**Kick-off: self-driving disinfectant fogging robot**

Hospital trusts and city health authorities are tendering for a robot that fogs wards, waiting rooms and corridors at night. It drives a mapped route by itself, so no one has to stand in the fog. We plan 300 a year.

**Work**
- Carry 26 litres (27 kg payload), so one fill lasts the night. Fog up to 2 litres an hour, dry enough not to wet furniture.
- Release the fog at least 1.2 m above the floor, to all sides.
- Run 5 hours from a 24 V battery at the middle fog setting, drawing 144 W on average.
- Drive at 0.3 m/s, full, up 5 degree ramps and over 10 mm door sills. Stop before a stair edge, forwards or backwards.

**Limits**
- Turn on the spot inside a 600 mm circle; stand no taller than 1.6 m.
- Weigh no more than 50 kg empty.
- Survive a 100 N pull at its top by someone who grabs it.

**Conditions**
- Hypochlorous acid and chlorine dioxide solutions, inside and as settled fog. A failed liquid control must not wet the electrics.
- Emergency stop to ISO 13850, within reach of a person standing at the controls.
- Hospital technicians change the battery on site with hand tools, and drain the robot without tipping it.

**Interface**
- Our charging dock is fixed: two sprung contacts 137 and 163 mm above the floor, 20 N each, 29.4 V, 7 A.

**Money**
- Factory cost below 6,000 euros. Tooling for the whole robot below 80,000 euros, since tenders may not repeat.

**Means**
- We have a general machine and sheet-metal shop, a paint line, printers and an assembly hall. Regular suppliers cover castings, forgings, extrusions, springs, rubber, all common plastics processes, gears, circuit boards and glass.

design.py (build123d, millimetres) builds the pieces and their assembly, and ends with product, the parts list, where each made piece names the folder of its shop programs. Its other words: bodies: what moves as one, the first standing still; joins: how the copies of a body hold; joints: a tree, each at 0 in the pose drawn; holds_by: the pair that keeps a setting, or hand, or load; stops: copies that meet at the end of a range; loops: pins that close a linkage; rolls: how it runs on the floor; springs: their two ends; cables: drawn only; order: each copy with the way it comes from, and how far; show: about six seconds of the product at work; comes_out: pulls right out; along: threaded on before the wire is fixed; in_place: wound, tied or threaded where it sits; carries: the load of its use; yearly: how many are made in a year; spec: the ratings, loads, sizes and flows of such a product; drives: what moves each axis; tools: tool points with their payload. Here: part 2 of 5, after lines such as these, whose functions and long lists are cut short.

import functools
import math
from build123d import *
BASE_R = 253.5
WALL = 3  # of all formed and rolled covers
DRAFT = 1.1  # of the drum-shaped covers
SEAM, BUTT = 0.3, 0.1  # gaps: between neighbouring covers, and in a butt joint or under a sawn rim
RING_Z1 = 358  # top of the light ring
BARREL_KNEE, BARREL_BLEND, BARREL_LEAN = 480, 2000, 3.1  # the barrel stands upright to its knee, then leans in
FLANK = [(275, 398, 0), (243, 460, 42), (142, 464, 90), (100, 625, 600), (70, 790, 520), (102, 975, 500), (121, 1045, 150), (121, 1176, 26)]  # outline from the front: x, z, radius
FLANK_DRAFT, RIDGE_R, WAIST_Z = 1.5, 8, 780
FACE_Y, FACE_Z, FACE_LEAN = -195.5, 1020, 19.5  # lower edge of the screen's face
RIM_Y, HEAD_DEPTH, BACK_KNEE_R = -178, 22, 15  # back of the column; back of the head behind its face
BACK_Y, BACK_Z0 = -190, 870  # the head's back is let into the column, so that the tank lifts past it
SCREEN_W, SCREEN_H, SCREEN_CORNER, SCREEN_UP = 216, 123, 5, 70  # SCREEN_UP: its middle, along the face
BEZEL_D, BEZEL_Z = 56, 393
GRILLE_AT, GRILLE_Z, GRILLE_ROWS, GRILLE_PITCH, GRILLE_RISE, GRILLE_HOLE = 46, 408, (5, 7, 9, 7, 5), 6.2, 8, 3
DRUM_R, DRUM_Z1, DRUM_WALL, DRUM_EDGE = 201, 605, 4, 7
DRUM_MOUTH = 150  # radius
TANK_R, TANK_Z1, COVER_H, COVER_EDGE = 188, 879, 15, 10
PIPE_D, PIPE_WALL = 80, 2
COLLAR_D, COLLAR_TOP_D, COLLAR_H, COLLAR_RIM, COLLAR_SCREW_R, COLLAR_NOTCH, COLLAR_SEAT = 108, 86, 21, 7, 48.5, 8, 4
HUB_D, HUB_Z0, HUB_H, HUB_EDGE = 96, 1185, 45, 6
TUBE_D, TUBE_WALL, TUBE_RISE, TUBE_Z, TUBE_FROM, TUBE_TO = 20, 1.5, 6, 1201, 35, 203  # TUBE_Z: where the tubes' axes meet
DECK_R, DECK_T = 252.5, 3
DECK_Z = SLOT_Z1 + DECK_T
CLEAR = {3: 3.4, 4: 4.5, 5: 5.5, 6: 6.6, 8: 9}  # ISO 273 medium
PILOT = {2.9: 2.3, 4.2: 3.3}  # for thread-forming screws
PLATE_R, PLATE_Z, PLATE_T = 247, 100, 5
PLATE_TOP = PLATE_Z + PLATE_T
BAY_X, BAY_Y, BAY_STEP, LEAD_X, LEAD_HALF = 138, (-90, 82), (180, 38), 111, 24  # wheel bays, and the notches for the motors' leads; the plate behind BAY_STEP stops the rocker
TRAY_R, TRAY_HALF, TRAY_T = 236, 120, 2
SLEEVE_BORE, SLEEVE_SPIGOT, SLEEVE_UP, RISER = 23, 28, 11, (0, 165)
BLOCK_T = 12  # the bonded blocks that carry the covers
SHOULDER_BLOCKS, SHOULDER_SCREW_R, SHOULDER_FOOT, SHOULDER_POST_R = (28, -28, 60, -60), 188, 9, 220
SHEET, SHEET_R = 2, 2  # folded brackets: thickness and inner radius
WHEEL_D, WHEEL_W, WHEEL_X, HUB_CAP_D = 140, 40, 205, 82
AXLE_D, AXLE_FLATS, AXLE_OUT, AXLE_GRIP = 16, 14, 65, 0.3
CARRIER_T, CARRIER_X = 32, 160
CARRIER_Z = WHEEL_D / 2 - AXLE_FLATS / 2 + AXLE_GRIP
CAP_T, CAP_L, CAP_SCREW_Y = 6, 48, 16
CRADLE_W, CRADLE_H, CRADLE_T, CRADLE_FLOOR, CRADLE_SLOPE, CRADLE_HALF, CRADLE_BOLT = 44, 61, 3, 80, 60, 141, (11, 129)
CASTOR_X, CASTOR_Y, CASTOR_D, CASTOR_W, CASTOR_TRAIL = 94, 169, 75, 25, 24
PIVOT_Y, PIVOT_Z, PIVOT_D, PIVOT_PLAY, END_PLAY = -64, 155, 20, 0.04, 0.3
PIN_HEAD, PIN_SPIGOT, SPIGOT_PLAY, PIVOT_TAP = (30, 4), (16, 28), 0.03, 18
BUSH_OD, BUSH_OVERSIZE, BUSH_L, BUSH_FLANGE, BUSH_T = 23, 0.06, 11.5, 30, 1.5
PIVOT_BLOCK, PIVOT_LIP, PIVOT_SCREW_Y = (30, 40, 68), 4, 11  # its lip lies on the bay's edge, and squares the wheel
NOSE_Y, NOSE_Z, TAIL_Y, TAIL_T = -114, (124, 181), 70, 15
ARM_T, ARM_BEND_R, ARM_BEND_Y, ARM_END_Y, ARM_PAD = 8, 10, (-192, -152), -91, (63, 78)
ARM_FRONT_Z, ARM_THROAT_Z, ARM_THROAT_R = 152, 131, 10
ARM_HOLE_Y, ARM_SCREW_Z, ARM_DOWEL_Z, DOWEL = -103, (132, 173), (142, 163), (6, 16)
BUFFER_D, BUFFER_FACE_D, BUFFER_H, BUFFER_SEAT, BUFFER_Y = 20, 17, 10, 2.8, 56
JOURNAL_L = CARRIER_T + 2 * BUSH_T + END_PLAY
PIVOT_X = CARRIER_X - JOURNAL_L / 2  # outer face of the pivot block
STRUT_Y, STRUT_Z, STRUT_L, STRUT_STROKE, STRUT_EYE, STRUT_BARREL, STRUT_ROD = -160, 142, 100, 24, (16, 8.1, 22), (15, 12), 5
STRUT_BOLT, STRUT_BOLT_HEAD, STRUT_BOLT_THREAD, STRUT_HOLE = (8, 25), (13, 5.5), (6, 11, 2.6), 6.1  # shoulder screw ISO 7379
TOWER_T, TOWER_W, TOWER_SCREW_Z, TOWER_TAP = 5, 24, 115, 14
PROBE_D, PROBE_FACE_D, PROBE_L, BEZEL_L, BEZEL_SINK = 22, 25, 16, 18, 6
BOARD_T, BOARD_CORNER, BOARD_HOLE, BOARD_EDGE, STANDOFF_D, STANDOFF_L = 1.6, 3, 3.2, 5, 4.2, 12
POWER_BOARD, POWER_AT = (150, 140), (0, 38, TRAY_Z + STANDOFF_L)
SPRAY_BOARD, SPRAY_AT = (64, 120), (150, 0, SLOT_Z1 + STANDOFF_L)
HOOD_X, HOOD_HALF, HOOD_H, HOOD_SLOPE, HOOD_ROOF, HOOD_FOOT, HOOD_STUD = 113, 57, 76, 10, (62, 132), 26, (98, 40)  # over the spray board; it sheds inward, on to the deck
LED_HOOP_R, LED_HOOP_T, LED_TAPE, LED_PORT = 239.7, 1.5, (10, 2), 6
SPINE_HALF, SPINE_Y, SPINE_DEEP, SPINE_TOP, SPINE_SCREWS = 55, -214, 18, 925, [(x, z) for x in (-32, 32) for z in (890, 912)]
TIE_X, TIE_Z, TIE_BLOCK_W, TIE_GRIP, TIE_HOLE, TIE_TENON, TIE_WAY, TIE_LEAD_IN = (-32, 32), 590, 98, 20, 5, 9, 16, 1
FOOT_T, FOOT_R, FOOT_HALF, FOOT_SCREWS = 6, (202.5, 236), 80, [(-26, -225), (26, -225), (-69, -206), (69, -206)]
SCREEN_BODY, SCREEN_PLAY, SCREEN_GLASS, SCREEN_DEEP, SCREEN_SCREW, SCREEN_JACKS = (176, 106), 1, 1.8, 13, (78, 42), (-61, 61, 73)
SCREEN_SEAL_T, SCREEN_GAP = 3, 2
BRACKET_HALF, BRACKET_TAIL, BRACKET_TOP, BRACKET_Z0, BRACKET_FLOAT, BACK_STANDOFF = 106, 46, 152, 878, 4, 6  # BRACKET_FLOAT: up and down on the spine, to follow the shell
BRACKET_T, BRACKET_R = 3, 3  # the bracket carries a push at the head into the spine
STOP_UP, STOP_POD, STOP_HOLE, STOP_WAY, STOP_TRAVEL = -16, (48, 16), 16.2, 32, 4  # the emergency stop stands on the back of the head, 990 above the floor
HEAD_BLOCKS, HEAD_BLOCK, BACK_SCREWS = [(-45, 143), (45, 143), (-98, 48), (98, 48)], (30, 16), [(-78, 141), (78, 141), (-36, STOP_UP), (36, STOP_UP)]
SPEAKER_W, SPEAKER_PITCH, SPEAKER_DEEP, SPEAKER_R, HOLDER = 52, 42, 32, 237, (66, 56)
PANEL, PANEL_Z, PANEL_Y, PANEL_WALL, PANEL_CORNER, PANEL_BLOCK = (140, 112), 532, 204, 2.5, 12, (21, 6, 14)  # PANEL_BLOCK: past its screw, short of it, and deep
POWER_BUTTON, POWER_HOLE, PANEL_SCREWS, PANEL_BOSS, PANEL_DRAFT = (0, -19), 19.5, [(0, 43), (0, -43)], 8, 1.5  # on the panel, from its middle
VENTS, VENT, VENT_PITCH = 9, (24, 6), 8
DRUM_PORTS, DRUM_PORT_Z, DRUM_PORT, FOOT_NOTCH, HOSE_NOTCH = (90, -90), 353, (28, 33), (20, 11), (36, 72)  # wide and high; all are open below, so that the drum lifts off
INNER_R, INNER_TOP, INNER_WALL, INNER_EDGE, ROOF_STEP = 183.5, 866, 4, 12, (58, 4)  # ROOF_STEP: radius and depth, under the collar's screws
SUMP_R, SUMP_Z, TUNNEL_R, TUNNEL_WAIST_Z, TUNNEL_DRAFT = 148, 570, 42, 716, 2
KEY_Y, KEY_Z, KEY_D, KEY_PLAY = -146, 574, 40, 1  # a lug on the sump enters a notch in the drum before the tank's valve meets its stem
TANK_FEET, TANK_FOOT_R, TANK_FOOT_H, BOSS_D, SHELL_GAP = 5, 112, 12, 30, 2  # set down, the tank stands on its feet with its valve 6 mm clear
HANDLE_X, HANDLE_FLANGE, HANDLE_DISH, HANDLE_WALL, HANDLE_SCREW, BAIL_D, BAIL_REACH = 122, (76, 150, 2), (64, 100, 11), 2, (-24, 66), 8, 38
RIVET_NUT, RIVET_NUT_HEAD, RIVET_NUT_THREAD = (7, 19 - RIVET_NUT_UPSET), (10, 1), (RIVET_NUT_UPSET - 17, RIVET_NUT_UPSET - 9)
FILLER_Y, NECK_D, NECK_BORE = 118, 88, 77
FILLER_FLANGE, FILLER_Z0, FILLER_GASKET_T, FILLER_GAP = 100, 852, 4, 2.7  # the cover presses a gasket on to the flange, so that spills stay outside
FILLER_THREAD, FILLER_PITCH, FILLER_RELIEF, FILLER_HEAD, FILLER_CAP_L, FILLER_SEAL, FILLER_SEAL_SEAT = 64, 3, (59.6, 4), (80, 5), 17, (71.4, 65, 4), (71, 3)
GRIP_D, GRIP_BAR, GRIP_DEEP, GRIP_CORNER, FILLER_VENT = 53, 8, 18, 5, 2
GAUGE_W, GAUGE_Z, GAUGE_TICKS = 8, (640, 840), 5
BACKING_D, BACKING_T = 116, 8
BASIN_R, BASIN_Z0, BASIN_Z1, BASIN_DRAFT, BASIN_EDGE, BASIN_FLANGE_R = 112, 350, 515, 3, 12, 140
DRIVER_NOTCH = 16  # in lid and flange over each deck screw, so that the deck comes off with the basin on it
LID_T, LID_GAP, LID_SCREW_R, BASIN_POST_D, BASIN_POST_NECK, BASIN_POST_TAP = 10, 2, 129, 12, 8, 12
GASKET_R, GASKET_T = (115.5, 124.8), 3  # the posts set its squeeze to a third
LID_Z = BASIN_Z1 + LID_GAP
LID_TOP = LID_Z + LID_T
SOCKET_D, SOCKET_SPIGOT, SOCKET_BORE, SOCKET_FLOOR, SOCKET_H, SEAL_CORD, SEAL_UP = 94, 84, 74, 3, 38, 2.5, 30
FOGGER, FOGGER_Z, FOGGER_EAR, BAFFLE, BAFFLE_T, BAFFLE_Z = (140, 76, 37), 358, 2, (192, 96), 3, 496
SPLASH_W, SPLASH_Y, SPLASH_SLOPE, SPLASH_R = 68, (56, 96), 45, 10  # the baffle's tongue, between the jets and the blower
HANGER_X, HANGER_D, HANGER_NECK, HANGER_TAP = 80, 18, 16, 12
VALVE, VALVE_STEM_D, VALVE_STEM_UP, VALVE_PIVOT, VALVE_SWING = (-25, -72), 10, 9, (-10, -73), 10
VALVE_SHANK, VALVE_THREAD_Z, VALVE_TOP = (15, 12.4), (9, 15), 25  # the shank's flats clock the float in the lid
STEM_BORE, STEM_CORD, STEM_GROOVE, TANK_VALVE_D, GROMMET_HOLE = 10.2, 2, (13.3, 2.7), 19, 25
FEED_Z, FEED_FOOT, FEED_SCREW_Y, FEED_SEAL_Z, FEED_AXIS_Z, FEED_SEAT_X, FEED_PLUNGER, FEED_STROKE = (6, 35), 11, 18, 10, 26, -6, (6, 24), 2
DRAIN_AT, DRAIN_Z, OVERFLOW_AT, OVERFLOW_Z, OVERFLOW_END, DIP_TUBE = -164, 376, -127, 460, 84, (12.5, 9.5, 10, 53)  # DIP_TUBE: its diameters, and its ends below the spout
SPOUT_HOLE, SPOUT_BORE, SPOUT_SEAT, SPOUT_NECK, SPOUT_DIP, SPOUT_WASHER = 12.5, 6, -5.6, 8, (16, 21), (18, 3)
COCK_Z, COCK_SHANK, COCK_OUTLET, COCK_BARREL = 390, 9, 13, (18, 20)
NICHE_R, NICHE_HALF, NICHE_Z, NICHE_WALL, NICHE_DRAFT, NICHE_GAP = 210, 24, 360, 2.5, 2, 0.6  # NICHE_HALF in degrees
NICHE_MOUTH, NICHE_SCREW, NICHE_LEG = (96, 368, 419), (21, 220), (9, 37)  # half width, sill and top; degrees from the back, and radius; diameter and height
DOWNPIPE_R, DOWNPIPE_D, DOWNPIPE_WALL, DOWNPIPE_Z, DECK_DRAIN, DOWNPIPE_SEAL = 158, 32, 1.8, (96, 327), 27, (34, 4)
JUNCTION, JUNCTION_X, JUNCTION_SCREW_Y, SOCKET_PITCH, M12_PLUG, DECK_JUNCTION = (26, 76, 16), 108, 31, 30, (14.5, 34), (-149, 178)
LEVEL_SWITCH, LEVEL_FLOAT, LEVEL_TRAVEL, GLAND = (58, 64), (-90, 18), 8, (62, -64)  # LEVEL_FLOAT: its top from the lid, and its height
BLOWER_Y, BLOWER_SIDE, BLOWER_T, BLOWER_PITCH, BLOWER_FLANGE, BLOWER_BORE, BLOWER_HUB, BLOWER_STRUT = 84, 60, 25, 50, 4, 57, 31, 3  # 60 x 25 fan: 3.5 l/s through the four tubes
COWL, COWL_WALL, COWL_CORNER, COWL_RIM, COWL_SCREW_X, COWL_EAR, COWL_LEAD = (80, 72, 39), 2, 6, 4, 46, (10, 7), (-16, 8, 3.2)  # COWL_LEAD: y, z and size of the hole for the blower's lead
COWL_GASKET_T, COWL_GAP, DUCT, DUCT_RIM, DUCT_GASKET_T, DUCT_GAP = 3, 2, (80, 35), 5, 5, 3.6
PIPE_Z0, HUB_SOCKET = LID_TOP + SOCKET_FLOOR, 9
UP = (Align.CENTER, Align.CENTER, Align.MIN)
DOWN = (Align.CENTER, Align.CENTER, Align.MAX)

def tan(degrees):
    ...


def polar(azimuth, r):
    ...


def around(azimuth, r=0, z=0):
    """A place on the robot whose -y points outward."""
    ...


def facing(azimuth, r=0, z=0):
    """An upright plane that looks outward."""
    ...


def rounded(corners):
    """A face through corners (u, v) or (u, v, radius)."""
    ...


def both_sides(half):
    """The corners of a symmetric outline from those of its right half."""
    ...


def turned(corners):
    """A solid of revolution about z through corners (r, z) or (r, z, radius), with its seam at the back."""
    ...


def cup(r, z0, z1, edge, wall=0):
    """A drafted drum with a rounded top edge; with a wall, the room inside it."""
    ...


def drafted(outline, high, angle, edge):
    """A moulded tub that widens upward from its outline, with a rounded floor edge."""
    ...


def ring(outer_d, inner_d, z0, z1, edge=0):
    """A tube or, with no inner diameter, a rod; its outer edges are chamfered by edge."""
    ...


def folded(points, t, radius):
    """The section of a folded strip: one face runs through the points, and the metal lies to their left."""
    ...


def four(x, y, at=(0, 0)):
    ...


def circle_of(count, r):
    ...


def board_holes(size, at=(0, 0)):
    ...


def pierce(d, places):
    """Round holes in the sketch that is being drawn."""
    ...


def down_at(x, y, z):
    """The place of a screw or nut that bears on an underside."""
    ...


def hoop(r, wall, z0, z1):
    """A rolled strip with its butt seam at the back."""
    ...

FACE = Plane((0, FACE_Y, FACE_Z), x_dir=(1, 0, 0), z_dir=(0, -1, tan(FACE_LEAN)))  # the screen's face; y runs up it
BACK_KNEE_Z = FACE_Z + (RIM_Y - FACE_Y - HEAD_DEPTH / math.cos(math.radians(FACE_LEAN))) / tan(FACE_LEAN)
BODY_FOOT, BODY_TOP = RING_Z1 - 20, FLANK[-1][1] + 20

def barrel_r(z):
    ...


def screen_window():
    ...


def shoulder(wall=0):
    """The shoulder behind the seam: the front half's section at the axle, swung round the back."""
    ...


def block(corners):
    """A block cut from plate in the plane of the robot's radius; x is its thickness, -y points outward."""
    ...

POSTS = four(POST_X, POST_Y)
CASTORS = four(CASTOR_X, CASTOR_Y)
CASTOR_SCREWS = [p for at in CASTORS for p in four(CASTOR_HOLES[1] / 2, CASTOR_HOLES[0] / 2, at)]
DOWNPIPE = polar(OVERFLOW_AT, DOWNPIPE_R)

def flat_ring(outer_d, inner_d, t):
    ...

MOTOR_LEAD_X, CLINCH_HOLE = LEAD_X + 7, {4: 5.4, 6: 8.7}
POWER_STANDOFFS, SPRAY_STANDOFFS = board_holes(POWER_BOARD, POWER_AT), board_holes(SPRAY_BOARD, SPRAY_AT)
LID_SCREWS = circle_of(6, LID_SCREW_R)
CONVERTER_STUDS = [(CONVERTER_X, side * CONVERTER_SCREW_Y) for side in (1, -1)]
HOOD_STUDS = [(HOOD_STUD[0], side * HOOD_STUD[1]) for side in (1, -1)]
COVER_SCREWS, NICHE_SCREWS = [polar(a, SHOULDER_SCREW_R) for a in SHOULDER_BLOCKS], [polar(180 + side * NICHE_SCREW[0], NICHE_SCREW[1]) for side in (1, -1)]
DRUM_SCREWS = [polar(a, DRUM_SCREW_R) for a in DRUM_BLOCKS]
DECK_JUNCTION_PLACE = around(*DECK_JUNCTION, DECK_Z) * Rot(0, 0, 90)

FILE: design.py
DECK_JUNCTION_SCREWS = [tuple((DECK_JUNCTION_PLACE * Pos(0, side * JUNCTION_SCREW_Y)).position)[:2] for side in (1, -1)]
DECK_TAPS = COVER_SCREWS + NICHE_SCREWS + DRUM_SCREWS + DECK_JUNCTION_SCREWS


def make_deck():
    with BuildPart() as deck:
        with BuildSketch():
            Circle(DECK_R)
            for d, places in ((CLEAR[8], POSTS), (SLEEVE_SPIGOT + 0.6, [RISER]), (DECK_DRAIN, [DOWNPIPE]), (CLEAR[6], FOOT_SCREWS), (CLEAR[5], LID_SCREWS), (STANDOFF_D, SPRAY_STANDOFFS), (4, CONVERTER_STUDS + HOOD_STUDS + DECK_TAPS)):
                add(pierce(d, places), mode=Mode.SUBTRACT)
        extrude(amount=DECK_T)
    return deck.part


def make_board_hood():
    roof, neck = Plane(Location((HOOD_X, 0, HOOD_H), (0, -HOOD_SLOPE, 0))), 7
    end = roof.from_local_coords((2 * neck, 0))
    with BuildPart() as hood:
        with BuildSketch(Plane.XZ):
            add(folded([(end.X, end.Z), (HOOD_X, HOOD_H), (HOOD_X, SHEET), (HOOD_X - HOOD_FOOT, SHEET)], SHEET, SHEET_R))
        extrude(amount=HOOD_HALF, both=True)
        with BuildSketch(roof):
            with Locations((neck + HOOD_ROOF[0] / 2, 0)):
                RectangleRounded(*HOOD_ROOF, 4)
        extrude(amount=-SHEET)
        with Locations(*HOOD_STUDS):
            Cylinder(CLEAR[4] / 2, 4 * SHEET, mode=Mode.SUBTRACT)
    return hood.part


# ---------------------------------------------------------------- suspension
def make_lower_cradle():  # bridges the wheel bay, guards the rocker and stops its drop
    knee = CRADLE_FLOOR + (CRADLE_H - CRADLE_T) / tan(CRADLE_SLOPE)
    with BuildPart() as bridge:
        with BuildSketch(Plane.YZ):
            add(folded([(-CRADLE_HALF, 0), (-knee, 0), (-CRADLE_FLOOR, CRADLE_H - CRADLE_T), (CRADLE_FLOOR, CRADLE_H - CRADLE_T), (knee, 0), (CRADLE_HALF, 0)], CRADLE_T, 4))
        extrude(amount=CRADLE_W / 2, both=True)
        with Locations(*four(*CRADLE_BOLT)):
            Hole(CLEAR[6] / 2)
    return bridge.part


def tapped_end(size, deep, z, way):
    """The corners of a blind tapped hole from its tip to its mouth at z; way points into the piece."""
    core = {5: 2.1, 6: 2.5, 8: 3.4}[size]
    return [(0, z + way * (deep + 3 + 0.6 * core)), (core, z + way * (deep + 3)), (core, z + way * deep), (size / 2, z + way * deep), (size / 2, z)]


CAP_TAP, LEAD_IN = 16, 0.5
CHANNEL = (AXLE_D + 0.1, AXLE_FLATS - AXLE_GRIP)
TAIL_TOP = CARRIER_Z + TAIL_T
ARM_SCREWS, ARM_DOWELS = ([(ARM_HOLE_Y, z) for z in heights] for heights in (ARM_SCREW_Z, ARM_DOWEL_Z))
ARM_TAPS = [*ARM_SCREWS, (STRUT_Y, STRUT_Z)]  # M6
CARRIER_OUTLINE = [(TAIL_Y, CARRIER_Z, 2), (TAIL_Y, TAIL_TOP, 2), (34, TAIL_TOP, 12), (PIVOT_Y + 14, NOSE_Z[1], 24), (NOSE_Y, NOSE_Z[1], 5), (NOSE_Y, NOSE_Z[0], 5), (PIVOT_Y - 10, NOSE_Z[0], 12), (-28, CARRIER_Z, 5)]


def swing(z, level):
    """How far a rocker turns until the face of its buffer at z meets this level."""
    reach = math.hypot(BUFFER_Y + BUFFER_FACE_D / 2 - 1 - PIVOT_Y, z - PIVOT_Z)
    return round(math.degrees(math.asin((level - PIVOT_Z) / reach) - math.asin((z - PIVOT_Z) / reach)), 2)


DROP, RISE = swing(CARRIER_Z - BUFFER_H, PLATE_Z - CRADLE_H + CRADLE_T), swing(TAIL_TOP + BUFFER_H, PLATE_Z)


def make_wheel_carrier():  # the same for both sides
    with BuildPart() as carrier:
        with BuildSketch(Plane.YZ):
            add(rounded(CARRIER_OUTLINE))
            for d, places in ((BUSH_OD, [(PIVOT_Y, PIVOT_Z)]), (DOWEL[0], ARM_DOWELS), (CLEAR[6], ARM_SCREWS)):  # H7 for bushes and dowels
                add(pierce(d, places), mode=Mode.SUBTRACT)
        extrude(amount=CARRIER_T / 2, both=True)
        chamfer(carrier.edges().filter_by(GeomType.CIRCLE).filter_by(lambda e: abs(e.radius - BUSH_OD / 2) < 0.01), BUSH_T)
        with Locations((0, 0, CARRIER_Z)):
            Box(CARRIER_T, *CHANNEL, align=UP, mode=Mode.SUBTRACT)  # the motor's axle lies here by its flats
        with Locations((0, CAP_SCREW_Y, CARRIER_Z), (0, -CAP_SCREW_Y, CARRIER_Z)):
            add(turned([*tapped_end(5, CAP_TAP, 0, 1), (0, 0)]), mode=Mode.SUBTRACT)
        with Locations((0, BUFFER_Y, TAIL_TOP)):
            Hole(2)
    return carrier.part


def make_axle_cap():
    with BuildPart() as cap:
        with BuildSketch():
            RectangleRounded(CARRIER_T, CAP_L, 4)
            add(pierce(CLEAR[5], [(0, CAP_SCREW_Y), (0, -CAP_SCREW_Y)]), mode=Mode.SUBTRACT)
        extrude(amount=CAP_T)
    return cap.part


ARM_X = CARRIER_X - CARRIER_T / 2


def make_left_castor_arm():
    (front, back), (low, high), knee = ARM_BEND_Y, NOSE_Z, PLATE_Z + ARM_T + ARM_BEND_R
    with BuildPart() as arm:
        with BuildSketch(Plane.XZ.offset(-back)):
            add(folded([(CASTOR_X, PLATE_Z), (ARM_X, PLATE_Z), (ARM_X, low)], ARM_T, ARM_BEND_R))
        extrude(amount=back - front)
        with BuildSketch(Plane.YZ.offset(ARM_X)):  # web
            add(rounded([(front, knee), (back, knee), (back, ARM_THROAT_Z, ARM_THROAT_R), (NOSE_Y, low, 20), (ARM_END_Y, low, 5), (ARM_END_Y, high, 5), (NOSE_Y - 10, high, 20), (front, ARM_FRONT_Z, 8)]))
            add(pierce(6, ARM_TAPS), mode=Mode.SUBTRACT)
            add(pierce(DOWEL[0] + 0.1, ARM_DOWELS), mode=Mode.SUBTRACT)
        extrude(amount=-ARM_T)
        with BuildSketch(Plane.XY.offset(PLATE_Z)):  # pad for the castor
            with Locations(CASTORS[0]):
                RectangleRounded(*ARM_PAD, 6)
        extrude(amount=ARM_T)
        with Locations(*[(*at, PLATE_Z + ARM_T) for at in CASTOR_SCREWS[:4]]):
            Hole(2.5)
    return arm.part


def make_right_castor_arm():
    return mirror(make_left_castor_arm(), Plane.YZ)


def make_pivot_block():
    deep, wide, high = PIVOT_BLOCK
    with BuildPart() as piece:
        with BuildSketch(Plane.XZ):
            add(rounded([(0, -PIVOT_LIP), (0, high), (-deep, high), (-deep, 0), (BAY_X - PIVOT_X, 0), (BAY_X - PIVOT_X, -PIVOT_LIP)]))
        extrude(amount=wide / 2, both=True)
        with Locations(Location((0, 0, PIVOT_Z - PLATE_TOP), (0, 90, 0))):  # H7 for the pin
            CounterSinkHole(PIN_SPIGOT[0] / 2, PIN_SPIGOT[0] / 2 + LEAD_IN, counter_sink_angle=90)
        with Locations((-deep / 2, PIVOT_SCREW_Y), (-deep / 2, -PIVOT_SCREW_Y)):
            add(turned([*tapped_end(8, PIVOT_TAP, 0, 1), (0, 0)]), mode=Mode.SUBTRACT)
        with Locations(Location((-deep, 0, TOWER_SCREW_Z - PLATE_TOP), (0, 90, 0))):
            add(turned([*tapped_end(6, TOWER_TAP, 0, 1), (0, 0)]), mode=Mode.SUBTRACT)
    return piece.part


TOWER_X, STRUT_TOP = PIVOT_X - PIVOT_BLOCK[0], STRUT_Z + STRUT_L


def make_strut_tower():  # lies on the pivot block's inner face, under the pin's screw; the same for both sides
    back, front, low, knee, top = PIVOT_Y + 15, STRUT_Y - TOWER_W / 2, PLATE_TOP + 1, PIVOT_Z + 15, STRUT_TOP + TOWER_W / 2
    with BuildPart() as tower:
        with BuildSketch(Plane.YZ):
            add(rounded([(back, low, 4), (back, knee, 8), (-TRAY_HALF, knee, 20), (front + TOWER_W, knee + 22, 20), (front + TOWER_W, top, 10), (front, top, 10), (front, knee + 6, 30), (PIVOT_Y - 20, low, 20)]))
            for d, at in ((CLEAR[8], (PIVOT_Y, PIVOT_Z)), (CLEAR[6], (PIVOT_Y, TOWER_SCREW_Z)), (STRUT_HOLE, (STRUT_Y, STRUT_TOP))):
                add(pierce(d, [at]), mode=Mode.SUBTRACT)
        extrude(amount=TOWER_T / 2, both=True)
    return tower.part


def make_pivot_pin():  # a screw draws its shoulder on to the block, and its head leaves the rocker its end play
    spigot, end, journal, head, top = (PIN_SPIGOT[0] - SPIGOT_PLAY) / 2, -PIN_SPIGOT[1], (PIVOT_D - PIVOT_PLAY) / 2, PIN_HEAD[0] / 2, JOURNAL_L + PIN_HEAD[1]
    with BuildPart() as pin:
        add(turned([*tapped_end(8, PIVOT_TAP, end, 1), (spigot - 0.8, end), (spigot, end + 0.8), (spigot, 0, 0.5), (journal - 0.3, 0), (journal, 1), (journal, JOURNAL_L, 0.5), (head, JOURNAL_L),
                    (head, top - LEAD_IN), (head - LEAD_IN, top), (0, top)]))
    return pin.part


# ---------------------------------------------------------------- inside the column
LED_PORT_PLACE = facing(90, LED_HOOP_R, (DECK_Z + RING_Z1) / 2).location


def make_led_hoop():
    with BuildPart() as piece:
        add(hoop(LED_HOOP_R, LED_HOOP_T, DECK_Z, RING_Z1 - 0.4))
        with Locations(LED_PORT_PLACE):
            Cylinder(LED_PORT / 2, 10, mode=Mode.SUBTRACT)
    return piece.part


SPINE_Z = DECK_Z + FOOT_T
SPINE_TIES, TIE_Y = [(x, TIE_Z) for x in TIE_X], SPINE_Y + SHEET + TIE_GRIP


def make_spine():
    with BuildPart() as spine:
        with BuildSketch():
            add(folded([(-SPINE_HALF, SPINE_DEEP), (-SPINE_HALF, 0), (SPINE_HALF, 0), (SPINE_HALF, SPINE_DEEP)], SHEET, SHEET_R))
        extrude(amount=SPINE_TOP - SPINE_Z)
        with Locations(*[Location((x, 0, z - SPINE_Z), (90, 0, 0)) for x, z in SPINE_SCREWS + SPINE_TIES]):
            Cylinder(CLINCH_HOLE[4] / 2, 4 * SHEET, mode=Mode.SUBTRACT)
    return spine.part


def make_spine_foot():
    with BuildPart() as foot:
        with BuildSketch() as outline:
            Circle(FOOT_R[1])
            Circle(FOOT_R[0], mode=Mode.SUBTRACT)
            Rectangle(2 * FOOT_HALF, FOOT_R[1] + 1, align=(Align.CENTER, Align.MAX), mode=Mode.INTERSECT)
            fillet(outline.vertices(), 3)
            add(pierce(6, FOOT_SCREWS), mode=Mode.SUBTRACT)
        extrude(amount=FOOT_T)
    return foot.part


def on_face(up, depth):
    """The y and z of a point on the head: so far up its face, and so deep behind it."""
    return tuple(FACE.from_local_coords((0, up, -depth)))[1:]


SCREEN_SCREWS = four(*SCREEN_SCREW, (0, SCREEN_UP))


def make_screen_bracket():
    y, top = SPINE_Y + SHEET, on_face(BRACKET_TOP, SCREEN_DEEP)
    knee = top[1] - (top[0] - y) / tan(FACE_LEAN)
    with BuildPart() as bracket:
        with BuildSketch(Plane.YZ):
            add(folded([top, (y, knee), (y, BRACKET_Z0)], BRACKET_T, BRACKET_R))
        extrude(amount=BRACKET_HALF, both=True)
        with BuildSketch(FACE):
            add(rounded(both_sides([(BRACKET_TAIL, -200), (BRACKET_TAIL, -45, 20), (BRACKET_HALF, 26, 20), (BRACKET_HALF, BRACKET_TOP, 6)])))
        extrude(amount=60, both=True, mode=Mode.INTERSECT)
        for d, places in ((CLEAR[3], SCREEN_SCREWS + HEAD_BLOCKS), (STANDOFF_D, BACK_SCREWS), (STOP_WAY, [(0, STOP_UP)])):
            with Locations(*[FACE.location * Location(at) for at in places]):
                Cylinder(d / 2, 4 * SCREEN_DEEP, mode=Mode.SUBTRACT)
        with BuildSketch(facing(0, -y)):
            with Locations(*SPINE_SCREWS):
                SlotCenterToCenter(2 * BRACKET_FLOAT, CLEAR[4], rotation=90)
        extrude(amount=2 * BRACKET_T, both=True, mode=Mode.SUBTRACT)
    return bracket.part


def make_screen_seal():  # closed-cell EPDM, stuck to the back of the glass
    with BuildPart() as seal:
        with BuildSketch():
            RectangleRounded(SCREEN_W - 2, SCREEN_H - 2, SCREEN_CORNER)
            add(screen_window(), mode=Mode.SUBTRACT)
        extrude(amount=SCREEN_SEAL_T)
    return seal.part


def make_head_block():
    with BuildPart() as piece:
        with BuildSketch():
            RectangleRounded(*HEAD_BLOCK, 3)
            Circle(PILOT[2.9] / 2, mode=Mode.SUBTRACT)
        extrude(amount=SCREEN_DEEP - WALL)
    return piece.part


def make_head_back():
    top = on_face(BRACKET_TOP + 12, HEAD_DEPTH)
    with BuildPart() as back:
        with BuildSketch(Plane.YZ):
            add(folded([(BACK_Y, BACK_Z0), (BACK_Y, BACK_KNEE_Z - (RIM_Y - BACK_Y) / tan(FACE_LEAN)), top], WALL, BACK_KNEE_R))
        extrude(amount=BASE_R / 2, both=True)
        with BuildSketch(Plane.XZ):
            add(rounded(both_sides([(FLANK[0][0], BODY_FOOT), *FLANK])))
            offset(amount=(BACK_Y - WALL) * tan(FLANK_DRAFT) - WALL - 0.6)
        extrude(amount=BASE_R, mode=Mode.INTERSECT)
        with BuildSketch(FACE):
            with Locations((0, BRACKET_TOP + 11)):
                RectangleRounded(2 * (FLANK[-1][0] - 7.5), 400, FLANK[-1][2] - 3, align=(Align.CENTER, Align.MAX))
        extrude(amount=80, both=True, mode=Mode.INTERSECT)
        for d, places in ((CLEAR[3], BACK_SCREWS), (STOP_WAY, [(0, STOP_UP)])):
            with Locations(*[FACE.location * Location(at) for at in places]):
                Cylinder(d / 2, 4 * HEAD_DEPTH, mode=Mode.SUBTRACT)
    return back.part


def make_stop_pod():  # the stop button's yellow ground, which makes room for its contacts
    r, high = STOP_POD[0] / 2, STOP_POD[1]
    with BuildPart() as pod:
        add(turned([(STOP_WAY / 2, -high), (r, -high), (r, 0, 1.5), (STOP_HOLE / 2, 0), (STOP_HOLE / 2, -WALL), (STOP_WAY / 2, -WALL)]))
    return pod.part


BEZEL_PLACE = facing(0, barrel_r(BEZEL_Z), BEZEL_Z).location


def make_sonar_bezel():
    r = BEZEL_D / 2 - 0.1
    with BuildPart() as bezel:
        add(turned([(PROBE_D / 2, -BEZEL_L), (r - 0.5, -BEZEL_L), (r, 0.5 - BEZEL_L), (r, -0.5), (r - 0.5, 0), (r - 2, 0), (PROBE_FACE_D / 2 + 2.5, -BEZEL_SINK), (PROBE_D / 2, -BEZEL_SINK)]))
    return bezel.part


SPEAKER_PLACE = facing(GRILLE_AT, SPEAKER_R, GRILLE_Z).location


def make_speaker_holder():
    inside = turned([(0, RING_Z1), (BASE_R - WALL, RING_Z1), (barrel_r(BARREL_KNEE) - WALL, BARREL_KNEE), (0, BARREL_KNEE)])
    with BuildPart() as holder:
        with BuildSketch():
            RectangleRounded(*HOLDER, 5)
            Circle(SPEAKER_PITCH / 2 + 2, mode=Mode.SUBTRACT)
            add(pierce(PILOT[2.9], four(SPEAKER_PITCH / 2, SPEAKER_PITCH / 2)), mode=Mode.SUBTRACT)
        extrude(amount=BASE_R - SPEAKER_R)
        with BuildSketch(Plane.XY.offset(5)):  # opens out to the whole grille
            SlotOverall(HOLDER[0] - 7, 36)
        extrude(amount=BASE_R - SPEAKER_R, mode=Mode.SUBTRACT)
        add(SPEAKER_PLACE.inverse() * inside, mode=Mode.INTERSECT)
    return holder.part


# ---------------------------------------------------------------- drum and atomiser
PANEL_PLACE = facing(180, PANEL_Y, PANEL_Z).location
DUCT_UP, DUCT_L = LID_TOP + COWL[2] - DUCT[1] / 2 - PANEL_Z, PANEL_Y - BLOWER_Y - COWL[1] / 2 - DUCT_GAP
DRUM_NOTCHES = [*[(azimuth, *DRUM_PORT) for azimuth in DRUM_PORTS], *[(azimuth, *FOOT_NOTCH) for azimuth in SHOULDER_BLOCKS]]


def drum_r(z):
    return DRUM_R - (z - DECK_Z) * tan(DRAFT)


def hose_notch():
    """The drain's way through the drum, seen from behind."""
    middle, (wide, high) = -polar(DRAIN_AT, DRUM_R - DRUM_WALL)[0], HOSE_NOTCH
    return rounded([(middle + u, *rest) for u, *rest in both_sides([(wide / 2, DECK_Z - 10, 8), (wide / 2, DECK_Z + high, 10)])])


def panel_window():
    return RectangleRounded(PANEL[0] - 16, PANEL[1] - 16, PANEL_CORNER - 4, mode=Mode.PRIVATE)


def drum_mouth():
    """The opening for the tank's sump, with the notch for its lug."""
    with BuildSketch(mode=Mode.PRIVATE) as mouth:
        Circle(DRUM_MOUTH)
        with Locations((0, KEY_Y)):
            Circle(KEY_D / 2 + KEY_PLAY)
    return mouth.sketch


def make_lower_drum():
    with BuildPart() as drum:
        add(cup(DRUM_R, DECK_Z, DRUM_Z1, DRUM_EDGE))
        add(cup(DRUM_R, DECK_Z, DRUM_Z1, DRUM_EDGE, DRUM_WALL), mode=Mode.SUBTRACT)
        split(bisect_by=Plane.XY.offset(DECK_Z + BUTT), keep=Keep.TOP)
        with BuildSketch(Plane.XY.offset(DRUM_Z1)):
            add(drum_mouth())
        extrude(amount=-2 * DRUM_WALL, mode=Mode.SUBTRACT)
        with BuildSketch(Plane(PANEL_PLACE)):
            add(panel_window())
            add(Pos(0, -PANEL_Z) * hose_notch())
        extrude(amount=-40, mode=Mode.SUBTRACT)
        for azimuth, wide, high in DRUM_NOTCHES:  # for the leads and the front shell's feet
            with Locations(around(azimuth, DRUM_R, DECK_Z)):
                Box(wide, 5 * DRUM_WALL, high, align=UP, mode=Mode.SUBTRACT)
        with BuildSketch(facing(0, DRUM_R)):  # for the tie block's tenons
            add(pierce(TIE_WAY, SPINE_TIES))
        extrude(amount=-5 * DRUM_WALL, mode=Mode.SUBTRACT)
    return drum.part

def make_tie_block():  # bonded to the drum's outside; it slides down inside the spine's channel
    with BuildPart() as piece:
        with BuildSketch():
            with Locations((0, TIE_Y)):
                Rectangle(TIE_BLOCK_W, 2 * TIE_GRIP)
            Circle(drum_r(TIE_Z - BLOCK_T / 2), mode=Mode.SUBTRACT)
            with Locations(*[(x, TIE_Y) for x in TIE_X]):  # tenons: they place it in the drum's wall, and seat the screws' heads
                Rectangle(TIE_TENON, TIE_GRIP / 2, align=(Align.CENTER, Align.MAX))
        extrude(amount=BLOCK_T / 2, both=True)
        chamfer(piece.edges().filter_by(Axis.X).group_by(Axis.Y)[0].sort_by(Axis.Z)[0], TIE_LEAD_IN)
        with Locations(*[(x, TIE_Y) for x in TIE_X]):
            Cylinder(TIE_HOLE / 2, 2 * TIE_GRIP, rotation=(90, 0, 0), mode=Mode.SUBTRACT)
    return piece.part


def duct_section(size, less=0):
    with BuildSketch(mode=Mode.PRIVATE) as outline:
        RectangleRounded(size[0] - 2 * less, size[1] - 2 * less, COWL_CORNER - less)
    return outline.sketch


def panel_tub(wall=0):
    """The rear panel's outside; with a wall, the room behind it."""
    with BuildSketch(Plane.XY.offset(wall), mode=Mode.PRIVATE) as front:
        RectangleRounded(PANEL[0] - 2 * wall, PANEL[1] - 2 * wall, PANEL_CORNER - wall)
    return drafted(front.sketch, 30, PANEL_DRAFT, 1.5 * PANEL_WALL - wall).rotate(Axis.X, 180)


def drum_at_panel(wall=0):
    return PANEL_PLACE.inverse() * cup(DRUM_R, DECK_Z, DRUM_Z1, DRUM_EDGE, wall).rotate(Axis.Z, 180)


def air_duct(wall=0):
    """The panel's well, whose grille lies on the blower's cowl; with a wall, the room inside it."""
    return drafted(Pos(0, DUCT_UP, wall - DUCT_L) * duct_section(DUCT, wall), DUCT_L - wall, PANEL_DRAFT, 1)


def make_rear_panel():
    with BuildPart() as bosses:
        with BuildSketch():
            add(pierce(PANEL_BOSS, PANEL_SCREWS))
        extrude(amount=-20, taper=0.5)
        add(drum_at_panel(DRUM_WALL), mode=Mode.SUBTRACT)
    with BuildPart() as panel:
        add(panel_tub())
        add(panel_tub(PANEL_WALL), mode=Mode.SUBTRACT)
        add(drum_at_panel(), mode=Mode.SUBTRACT)
        add(bosses.part)
        add(air_duct())
        add(air_duct(PANEL_WALL), mode=Mode.SUBTRACT)
        for level, radius in ((-2, 1), (-1, 2)):  # roots of well and bosses, and the well's mouth
            fillet([e for wire in panel.faces().filter_by(Plane.XY).sort_by(Axis.Z)[level].inner_wires() for e in wire.edges()], radius)
        with BuildSketch(Plane((0, DUCT_UP, -DUCT_L))):  # grille
            with GridLocations(VENT_PITCH, 0, VENTS, 1):
                SlotOverall(*VENT, rotation=90)
        extrude(amount=PANEL_WALL, mode=Mode.SUBTRACT)
        with Locations(POWER_BUTTON):
            Hole(POWER_HOLE / 2)
        with Locations(*PANEL_SCREWS):
            Hole(CLEAR[4] / 2)
    return panel.part


def make_panel_block():
    past, short, deep = PANEL_BLOCK
    with BuildPart() as piece:
        add(block([(0, -short), (0, past), (-deep, past, 6), (-deep, -short)]))
        Cylinder(PILOT[4.2] / 2, 4 * deep, rotation=(90, 0, 0), mode=Mode.SUBTRACT)
    return piece.part


def frame_gasket(size, wide, t):
    with BuildPart(mode=Mode.PRIVATE) as gasket:
        with BuildSketch():
            add(duct_section(size))
            add(duct_section(size, wide), mode=Mode.SUBTRACT)
        extrude(amount=t)
    return gasket.part


def make_duct_gasket():  # closed-cell EPDM
    return frame_gasket(DUCT, DUCT_RIM, DUCT_GASKET_T)


def make_cowl_gasket():  # closed-cell EPDM; the cowl's ears set its squeeze to a third
    return frame_gasket(COWL, COWL_RIM, COWL_GASKET_T)


def make_blower_cowl():
    high, (ear_d, ear_h), (lead_y, lead_z, lead_d) = COWL[2], COWL_EAR, COWL_LEAD
    with BuildPart() as cowl:
        with BuildSketch(Plane.XY.offset(COWL_GAP)):
            add(duct_section(COWL))
        extrude(amount=high - COWL_GAP)
        with BuildSketch(Plane.XY.offset(COWL_GAP)):  # ears
            SlotCenterToCenter(2 * COWL_SCREW_X, ear_d)
        extrude(amount=ear_h - COWL_GAP)
        with Locations((COWL_SCREW_X, 0), (-COWL_SCREW_X, 0)):
            Cylinder(ear_d / 2, COWL_GAP, align=UP)
            Cylinder(CLEAR[4] / 2, ear_h, align=UP, mode=Mode.SUBTRACT)
        for less, foot in ((COWL_WALL, COWL_GAP + COWL_WALL), (COWL_RIM, 0)):
            with BuildSketch(Plane.XY.offset(foot)):
                add(duct_section(COWL, less))
            extrude(amount=high - COWL_WALL - foot, mode=Mode.SUBTRACT)
        with BuildSketch(facing(180, COWL[1] / 2, high - DUCT[1] / 2)):  # land for the duct's gasket
            add(duct_section(DUCT))
        extrude(amount=-COWL_RIM)
        with BuildSketch(facing(180, 0, high - DUCT[1] / 2)):  # mouth
            add(duct_section(DUCT, DUCT_RIM))
        extrude(amount=COWL[1], mode=Mode.SUBTRACT)
        with Locations(Location((COWL[0] / 2, lead_y, lead_z), (0, 90, 0))):
            Cylinder(lead_d / 2, 4 * COWL_WALL, mode=Mode.SUBTRACT)
    return cowl.part


COCK_PLACE = facing(DRAIN_AT, NICHE_R + NICHE_WALL - (COCK_Z - NICHE_Z) * tan(NICHE_DRAFT), COCK_Z).location * Rot(-NICHE_DRAFT, 0, 0)


def niche_tub(wall=0):
    """A bay that opens toward the back; the cock sits in the middle of one of the three flats of its wall. With a wall, the room inside it."""
    flat = 2 * NICHE_HALF / 3
    corners = [(*polar(180 - NICHE_HALF + k * flat, NICHE_R / math.cos(math.radians(flat / 2))), 20 if k % 3 else 6) for k in range(4)]
    with BuildSketch(Plane.XY.offset(NICHE_Z + wall), mode=Mode.PRIVATE) as floor:
        add(rounded([*corners, *[polar(180 + side * NICHE_HALF, BASE_R + 80) for side in (1, -1)]]))
        if wall:
            offset(amount=wall * (tan(NICHE_DRAFT) - 1))
    return drafted(floor.sketch, BARREL_KNEE + 20 - NICHE_Z, NICHE_DRAFT, 1.5 * NICHE_WALL - wall)


def make_drain_niche(drilled=True):  # stands on the deck behind the shoulder's opening and under its roof; the sill holds drips back
    (leg_d, leg_h), sill, clear = NICHE_LEG, NICHE_MOUTH[1], WALL + NICHE_GAP
    inner = barrel_r(sill) - clear - NICHE_WALL
    with BuildPart() as room:
        add(niche_tub(NICHE_WALL))
        add(turned([(inner - (sill - NICHE_Z) * tan(NICHE_DRAFT), NICHE_Z), (BASE_R, NICHE_Z), (BASE_R, sill), (inner, sill)]).rotate(Axis.Z, 180), mode=Mode.SUBTRACT)
    with BuildPart() as niche:
        add(niche_tub())
        add(shoulder(clear), mode=Mode.INTERSECT)
        add(room.part, mode=Mode.SUBTRACT)
        with Locations(*NICHE_SCREWS):  # legs
            for ends, middle, mode in ((leg_d / 2, leg_d / 2 + 0.5, Mode.ADD), (CLEAR[4] / 2 + 0.3, CLEAR[4] / 2, Mode.SUBTRACT)):
                add(turned([(0, DECK_Z), (ends, DECK_Z), (middle, NICHE_Z), (ends, DECK_Z + leg_h), (0, DECK_Z + leg_h)]), mode=mode)
        fillet([e for e in niche.edges().filter_by(GeomType.CIRCLE).filter_by_position(Axis.Z, NICHE_Z - 1, sill - 1) if e.is_closed and e.radius > leg_d / 2], 0.7)
        if drilled:
            with Locations(COCK_PLACE):
                Cylinder(SPOUT_HOLE / 2, 4 * NICHE_WALL, mode=Mode.SUBTRACT)
    return niche.part


def basin_room(wall=0):
    """The inside of the basin; with a wall, its outside."""
    foot = BASIN_Z0 + WALL - wall
    return turned([(0, foot), (BASIN_R - WALL + wall - (BASIN_Z1 - foot) * tan(BASIN_DRAFT), foot, BASIN_EDGE - WALL + wall), (BASIN_R - WALL + wall - wall * tan(BASIN_DRAFT), BASIN_Z1 - wall, 2 * WALL - wall),
                   (BASIN_FLANGE_R, BASIN_Z1 - wall), (BASIN_FLANGE_R, BASIN_Z1 + 1), (0, BASIN_Z1 + 1)])


FLANGE_HOLE = BASIN_POST_NECK + 0.5
SPOUTS = [facing(azimuth, BASIN_R - (BASIN_Z1 - z) * tan(BASIN_DRAFT), z).location * Rot(BASIN_DRAFT, 0, 0) for azimuth, z in ((DRAIN_AT, DRAIN_Z), (OVERFLOW_AT, OVERFLOW_Z))]


def driver_notches():
    with BuildSketch(mode=Mode.PRIVATE) as notches:
        with Locations(*[Location(at, math.degrees(math.atan2(at[1], at[0]))) * Pos(DRIVER_NOTCH / 2, 0) for at in POSTS]):
            SlotCenterToCenter(DRIVER_NOTCH, DRIVER_NOTCH)
    return notches.sketch


def make_basin():
    with BuildPart() as basin:
        add(basin_room(WALL))
        add(basin_room(), mode=Mode.SUBTRACT)
        with Locations(*[(*at, BASIN_Z1) for at in LID_SCREWS]):
            Hole(FLANGE_HOLE / 2)
        with BuildSketch(Plane.XY.offset(BASIN_Z1)):
            add(driver_notches())
        extrude(amount=-WALL, mode=Mode.SUBTRACT)
        with Locations(*SPOUTS):
            Cylinder(SPOUT_HOLE / 2, 4 * WALL, mode=Mode.SUBTRACT)
    return basin.part


def stepped_post(d, neck, shoulder, length, tap):
    """A post with a thinner top, tapped M5 at both ends."""
    with BuildPart(mode=Mode.PRIVATE) as post:
        add(turned([*tapped_end(5, tap, 0, 1), (d / 2 - 0.5, 0), (d / 2, 0.5), (d / 2, shoulder), (neck / 2, shoulder), (neck / 2, length - 0.3), (neck / 2 - 0.3, length), *tapped_end(5, tap, length, -1)[::-1]]))
    return post.part


def make_basin_post():  # the basin hangs on its shoulder, and the lid is screwed to its top
    return stepped_post(BASIN_POST_D, BASIN_POST_NECK, BASIN_Z1 - WALL - DECK_Z, LID_Z - DECK_Z, BASIN_POST_TAP)


HANGER_Z = FOGGER_Z + FOGGER_EAR


def make_hanger():  # carries the atomiser and, on its shoulder, the baffle
    return stepped_post(HANGER_D, HANGER_NECK, BAFFLE_Z - HANGER_Z, LID_Z - HANGER_Z, HANGER_TAP)


def make_basin_gasket():  # closed-cell EPDM, centred by the posts
    return flat_ring(2 * GASKET_R[1], 2 * GASKET_R[0], GASKET_T)


HANGERS = [(HANGER_X, 0), (-HANGER_X, 0)]
BLOWER_FIXINGS = four(BLOWER_PITCH / 2, BLOWER_PITCH / 2, (0, BLOWER_Y))
COWL_FIXINGS = [(side * COWL_SCREW_X, BLOWER_Y) for side in (1, -1)]
FEED_FIXINGS = [(VALVE[0], VALVE[1] + side * FEED_SCREW_Y) for side in (1, -1)]
JUNCTION_FIXINGS = [(JUNCTION_X, side * JUNCTION_SCREW_Y) for side in (1, -1)]
LID_TAPS = [(12, 1.5, GLAND), (8, 1.25, LEVEL_SWITCH), *[(4, 0.7, at) for at in BLOWER_FIXINGS + COWL_FIXINGS + FEED_FIXINGS + JUNCTION_FIXINGS]]


def valve_shank(play=0):
    with BuildSketch(mode=Mode.PRIVATE) as shank:
        Circle(VALVE_SHANK[0] / 2 + play)
        Rectangle(2 * VALVE_SHANK[0], VALVE_SHANK[1] + 2 * play, mode=Mode.INTERSECT)
    return shank.sketch


def make_basin_lid():
    with BuildPart() as lid:
        with BuildSketch():
            Circle(BASIN_FLANGE_R)
            for d, places in ((SOCKET_SPIGOT + 0.4, [(0, 0)]), (BLOWER_BORE - 2, [(0, BLOWER_Y)]), (CLEAR[5], LID_SCREWS + HANGERS), *[(size, [at]) for size, _, at in LID_TAPS]):
                add(pierce(d, places), mode=Mode.SUBTRACT)
            add(valve_shank(0.15).moved(Location(VALVE)), mode=Mode.SUBTRACT)
            add(driver_notches(), mode=Mode.SUBTRACT)
        extrude(amount=LID_T)
    return lid.part


def make_baffle():
    with BuildPart() as baffle:
        with BuildSketch():
            RectangleRounded(*BAFFLE, 30)
            add(pierce(HANGER_NECK + 0.4, HANGERS), mode=Mode.SUBTRACT)
        extrude(amount=BAFFLE_T)
        with BuildSketch(Plane.YZ):
            knee, tip = SPLASH_Y
            add(folded([(BAFFLE[1] / 2, 0), (knee, 0), (tip, (knee - tip) * tan(SPLASH_SLOPE))], BAFFLE_T, SPLASH_R))
        extrude(amount=SPLASH_W / 2, both=True)
    return baffle.part


PIPE_SEAT_D, SEAL_GROOVE = PIPE_D + 0.4, (84.4, 3.4)  # the greased O-ring is squeezed by 12%


def make_pipe_socket():
    seat, (bottom, width) = PIPE_SEAT_D / 2, SEAL_GROOVE
    with BuildPart() as socket:
        add(turned([(SOCKET_BORE / 2, -LID_T), (SOCKET_SPIGOT / 2 - 0.5, -LID_T), (SOCKET_SPIGOT / 2, 0.5 - LID_T), (SOCKET_SPIGOT / 2, 0), (SOCKET_D / 2, 0), (SOCKET_D / 2, SOCKET_H - 0.5), (SOCKET_D / 2 - 0.5, SOCKET_H),
                    (seat + 1, SOCKET_H), (seat, SOCKET_H - 2), (seat, SOCKET_FLOOR), (SOCKET_BORE / 2, SOCKET_FLOOR)]))
        add(ring(bottom, 0, SEAL_UP - width / 2, SEAL_UP + width / 2), mode=Mode.SUBTRACT)
    return socket.part


# ---------------------------------------------------------------- tank and fog pipe
def tunnel_r(z):
    return TUNNEL_R + abs(z - TUNNEL_WAIST_Z) * tan(TUNNEL_DRAFT)


HANDLE_PLACES = [Rot(0, 0, turn) * Pos(HANDLE_X, 0, TANK_Z1) for turn in (0, 180)]
HANDLE_SCREWS, BOSS_TOP = four(HANDLE_X + HANDLE_SCREW[0], HANDLE_SCREW[1]), TANK_Z1 - WALL - RIVET_NUT_HEAD[1]


def tank_boss(high, wall):
    """A round boss on the tank's skin, with its blend; with a wall, the room inside it."""
    r = BOSS_D / 2 - wall
    return turned([(0, -wall - 2), (r + wall + 4, -wall - 2), (r + wall + 4, -wall), (r + 0.6, -wall, 2 + wall), (r, high - wall, 6 - wall), (0, high - wall)])


def tank_body(wall=0):
    """The inner tank as moulded, with sump, feet, lug, tunnel and the bosses for its handles; with a wall, the room inside it."""
    outer, roof, floor, (step, drop), lug = INNER_EDGE - wall, INNER_TOP - wall, SUMP_Z + wall, ROOF_STEP, KEY_D / 2 - wall
    step += wall * tan(22.5)
    with BuildPart(mode=Mode.PRIVATE) as tank:
        add(turned([(tunnel_r(floor) + wall, floor, 8 - wall), (SUMP_R - 1 - wall, floor, outer), (SUMP_R - wall, DRUM_Z1 + wall, 1.5 + wall), (INNER_R - wall, DRUM_Z1 + wall, outer), (INNER_R - wall, roof, outer),
                    (step + drop, roof, 8 - wall), (step, roof - drop, 4 + wall), (tunnel_r(roof - drop) + wall, roof - drop, 8 - wall), (TUNNEL_R + wall, TUNNEL_WAIST_Z)]))
        with Locations((0, KEY_Y)):
            add(turned([(0, KEY_Z + wall), (lug, KEY_Z + wall, 8 - wall), (lug, DRUM_Z1 + INNER_EDGE), (0, DRUM_Z1 + INNER_EDGE)]))
        fillet(tank.edges(Select.NEW), 1 + wall)
        with Locations(*[(*at, INNER_TOP) for at in HANDLE_SCREWS]):
            add(tank_boss(BOSS_TOP - INNER_TOP, wall))
        with Locations(*[down_at(*at, SUMP_Z) for at in circle_of(TANK_FEET, TANK_FOOT_R)]):
            add(tank_boss(TANK_FOOT_H, wall))
    return tank.part


def make_inner_tank():  # 26 litres
    with BuildPart() as tank:
        add(tank_body())
        add(tank_body(INNER_WALL), mode=Mode.SUBTRACT)
        with Locations((0, FILLER_Y, INNER_TOP)):  # for the filler neck
            Cylinder(NECK_BORE / 2, 3 * INNER_WALL, mode=Mode.SUBTRACT)
        with Locations(*[(*at, BOSS_TOP) for at in HANDLE_SCREWS]):
            Cylinder(RIVET_NUT[0] / 2, 3 * INNER_WALL, mode=Mode.SUBTRACT)
        with Locations((*VALVE, SUMP_Z)):
            Cylinder(GROMMET_HOLE / 2, 3 * INNER_WALL, mode=Mode.SUBTRACT)
    return tank.part


COVER_Z = TANK_Z1 - COVER_H
TICK = (12, 0.5, 0.3)  # long, wide, deep


def tick_heights():
    return [GAUGE_Z[0] + 10 + k * (GAUGE_Z[1] - GAUGE_Z[0] - 20) / (GAUGE_TICKS - 1) for k in range(GAUGE_TICKS)]


def make_tank_shell():
    with BuildPart() as shell:
        add(hoop(TANK_R, WALL, DRUM_Z1 + SHELL_GAP, COVER_Z).rotate(Axis.Z, 180))  # the seam lies behind the column
        with BuildSketch(facing(180, TANK_R, sum(GAUGE_Z) / 2)):  # level gauge
            SlotOverall(GAUGE_Z[1] - GAUGE_Z[0], GAUGE_W, rotation=90)
        extrude(amount=2 * WALL, both=True, mode=Mode.SUBTRACT)
        with BuildSketch(Plane.YZ.rotated((0, 0, math.degrees(GAUGE_W / TANK_R)))):
            with Locations(*[(TANK_R, z) for z in tick_heights()]):
                Rectangle(2 * TICK[2], TICK[1])
        revolve(axis=Axis.Z, revolution_arc=math.degrees(TICK[0] / TANK_R), mode=Mode.SUBTRACT)
    return shell.part


COLLAR_SCREWS, PIPE_HOLE, FILLER_HOLE = circle_of(6, COLLAR_SCREW_R), PIPE_D + 2, NECK_D + 3


def handle_windows():
    with BuildSketch(mode=Mode.PRIVATE) as windows:
        with Locations((HANDLE_X, 0), (-HANDLE_X, 0)):
            RectangleRounded(HANDLE_DISH[0] + 1, HANDLE_DISH[1] + 1, 7)
    return windows.sketch


def make_tank_cover():
    with BuildPart() as cover:
        add(cup(TANK_R, COVER_Z, TANK_Z1, COVER_EDGE))
        add(cup(TANK_R, COVER_Z, TANK_Z1, COVER_EDGE, WALL), mode=Mode.SUBTRACT)
        split(bisect_by=Plane.XY.offset(COVER_Z + BUTT), keep=Keep.TOP)
        with BuildSketch(Plane.XY.offset(TANK_Z1)):
            for d, places in ((PIPE_HOLE, [(0, 0)]), (FILLER_HOLE, [(0, FILLER_Y)]), (CLEAR[3], COLLAR_SCREWS), (CLEAR[5], HANDLE_SCREWS)):
                add(pierce(d, places))
            add(handle_windows())
        extrude(amount=-WALL, mode=Mode.SUBTRACT)
    return cover.part


def make_backing_ring():
    with BuildPart() as piece:
        with BuildSketch():
            Circle(BACKING_D / 2)
            Circle(PIPE_HOLE / 2, mode=Mode.SUBTRACT)
            add(pierce(PILOT[2.9], COLLAR_SCREWS), mode=Mode.SUBTRACT)
        extrude(amount=BACKING_T)
    return piece.part


def make_pipe_collar():
    bore = PIPE_D / 2 + 0.3
    with BuildPart() as collar:
        add(turned([(bore, 0), (COLLAR_D / 2, 0), (COLLAR_D / 2, COLLAR_RIM), (COLLAR_TOP_D / 2, COLLAR_H), (bore + 1, COLLAR_H), (bore, COLLAR_H - 1)]))
        with Locations(*[(*at, COLLAR_SEAT) for at in COLLAR_SCREWS]):
            Hole(CLEAR[3] / 2)
        with BuildSketch(Plane.XY.offset(COLLAR_SEAT)):  # notches for the screws' heads
            with PolarLocations(COLLAR_SCREW_R + 5, 6, 30):
                SlotCenterToCenter(10, COLLAR_NOTCH)
        extrude(amount=COLLAR_H, mode=Mode.SUBTRACT)
    return collar.part


FILLER_LEDGE = TANK_Z1 - WALL - FILLER_GAP
FILLER_SEAT = TANK_Z1 - FILLER_HEAD[1]
FILLER_SEAL_Z = FILLER_SEAT - FILLER_SEAL_SEAT[1]
FILLER_THREAD_Z = FILLER_SEAL_Z - 2  # above it a plain bore starts the cap square


def make_filler_neck():  # its flange is fillet welded by hot gas to the bare tank's roof, and leak tested before the cover goes on
    bore, spigot, flange, head, seal = FILLER_THREAD / 2, NECK_BORE / 2 - 0.2, FILLER_FLANGE / 2, FILLER_HEAD[0] / 2 + 0.5, FILLER_SEAL_SEAT[0] / 2
    with BuildPart() as neck:
        add(turned([(bore, FILLER_Z0), (spigot - 1, FILLER_Z0), (spigot, FILLER_Z0 + 1), (spigot, INNER_TOP), (flange, INNER_TOP), (flange, FILLER_LEDGE), (NECK_D / 2, FILLER_LEDGE), (NECK_D / 2, TANK_Z1 - 1), (NECK_D / 2 - 1, TANK_Z1),
                    (head, TANK_Z1), (head, FILLER_SEAT), (seal, FILLER_SEAT), (seal, FILLER_SEAL_Z), (bore + 0.3, FILLER_SEAL_Z), (bore + 0.3, FILLER_THREAD_Z + 0.3), (bore, FILLER_THREAD_Z)]))
    return neck.part


def make_neck_gasket():  # closed-cell EPDM, stretched on to the neck
    return flat_ring(FILLER_FLANGE, NECK_D - 0.4, FILLER_GASKET_T)


def make_filler_seal():  # closed-cell EPDM, squeezed by a quarter when the cap's head seats
    return flat_ring(*FILLER_SEAL)


def grip_pockets():
    """Room for thumb and fingers on both sides of the cap's bar."""
    with BuildSketch(mode=Mode.PRIVATE) as pockets:
        Circle(GRIP_D / 2)
        Rectangle(2 * GRIP_D, GRIP_BAR, mode=Mode.SUBTRACT)
        fillet(pockets.vertices(), GRIP_CORNER)
    return pockets.sketch


def make_filler_cap():  # screws in flush, M64 x 3
    r, vent, (head, high), (neck, width) = FILLER_THREAD / 2, FILLER_VENT / 2, FILLER_HEAD, FILLER_RELIEF
    with BuildPart() as cap:
        add(turned([(vent, -FILLER_CAP_L), (r - 2, -FILLER_CAP_L), (r, 2 - FILLER_CAP_L), (r, -width), (neck / 2, -width), (neck / 2, 0), (head / 2, 0), (head / 2, high - 1), (head / 2 - 1, high), (vent, high)]))  # the small bore vents the tank
        with BuildSketch(Plane.XY.offset(high)):
            add(grip_pockets())
        extrude(amount=-GRIP_DEEP, mode=Mode.SUBTRACT)
    return cap.part


PIPE_LEAD_IN = (1.4, 30)  # deep, and its angle
PIPE_L = HUB_Z0 + HUB_SOCKET - PIPE_Z0


def make_fog_pipe():
    with BuildPart() as pipe:
        r, (deep, angle) = PIPE_D / 2, PIPE_LEAD_IN
        add(turned([(r - PIPE_WALL, 0), (r - deep, 0), (r, deep / tan(angle)), (r, PIPE_L), (r - PIPE_WALL, PIPE_L)]))
    return pipe.part


HUB_BORE, HUB_ROOF = 72, 4
TUBES = [around(45 + 90 * k, 0, TUBE_Z - HUB_Z0) * Rot(90 - TUBE_RISE, 0, 0) for k in range(4)]


def make_outlet_hub():
    seat = PIPE_D / 2 + 0.05
    with BuildPart() as hub:
        add(turned([(seat + 0.6, 0), (HUB_D / 2, 0), (HUB_D / 2, HUB_H, HUB_EDGE), (0, HUB_H), (0, HUB_H - HUB_ROOF), (HUB_BORE / 2, HUB_H - HUB_ROOF), (HUB_BORE / 2, HUB_SOCKET), (seat, HUB_SOCKET), (seat, 0.6)]))
        with Locations(*TUBES):
            Cylinder(TUBE_D / 2 + 0.015, HUB_D, align=UP, mode=Mode.SUBTRACT)
    return hub.part


def make_outlet_tube():
    with BuildPart() as tube:
        add(ring(TUBE_D, TUBE_D - 2 * TUBE_WALL, 0, TUBE_TO - TUBE_FROM))
    return tube.part


# ---------------------------------------------------------------- circuit boards
def bare_board(size):
    with BuildPart(mode=Mode.PRIVATE) as board:
        with BuildSketch():
            RectangleRounded(*size, BOARD_CORNER)
            add(pierce(BOARD_HOLE, board_holes(size)), mode=Mode.SUBTRACT)
        extrude(amount=BOARD_T)
    return board.part


def make_power_board():
    return bare_board(POWER_BOARD)


def make_spray_board():
    return bare_board(SPRAY_BOARD)


# ---------------------------------------------------------------- bought units
BEARING = (17, 35, 10)  # 6003-2RS
BEARING_Z = (-14, 20)
RIM_R, MAGNET_R, STACK, POLES, SLOTS = 57, (47, 53.5), 24, 20, 18
MAGNET_T, AIR_GAP, STATOR_YOKE_R, TOOTH_W, TOOTH_TIP, SLOT_MOUTH = 2.5, 0.5, (24, 28.5), 7.5, 1.5, 2.5
SHOULDER_Z = CARRIER_X + CARRIER_T / 2 - WHEEL_X


def make_hub_axle():
    seat, a, b = BEARING[0] / 2, BEARING_Z[0] + BEARING[2] / 2, BEARING_Z[1] - BEARING[2] / 2
    with BuildPart() as axle:
        add(turned([(4, -AXLE_OUT), (AXLE_D / 2 - 0.5, -AXLE_OUT), (AXLE_D / 2, 0.5 - AXLE_OUT), (AXLE_D / 2, SHOULDER_Z), (seat, SHOULDER_Z), (seat, a), (10.5, a), (10.5, -6), (24, -6), (24, 6), (10.5, 6), (10.5, b), (seat, b), (seat, b + BEARING[2]), (0, b + BEARING[2]), (0, 0), (4, 0)]))
        with Locations(*[(side * (AXLE_FLATS / 2 + 2), 0, SHOULDER_Z) for side in (1, -1)]):
            Box(4, AXLE_D, AXLE_OUT, align=DOWN, mode=Mode.SUBTRACT)
    return axle.part


def make_hub_stator():  # laminated; each tooth carries a coil
    r = MAGNET_R[0] - AIR_GAP
    with BuildPart() as stator:
        with BuildSketch():
            Circle(r)
            Circle(r - TOOTH_TIP, mode=Mode.SUBTRACT)
            with PolarLocations(0, SLOTS, start_angle=180 / SLOTS):
                Rectangle(r - TOOTH_TIP, TOOTH_W, align=(Align.MIN, Align.CENTER))
            with PolarLocations(r, SLOTS):
                Rectangle(4 * TOOTH_TIP, SLOT_MOUTH, mode=Mode.SUBTRACT)
            Circle(STATOR_YOKE_R[1])
            Circle(STATOR_YOKE_R[0], mode=Mode.SUBTRACT)
        extrude(amount=STACK / 2, both=True)
    return stator.part
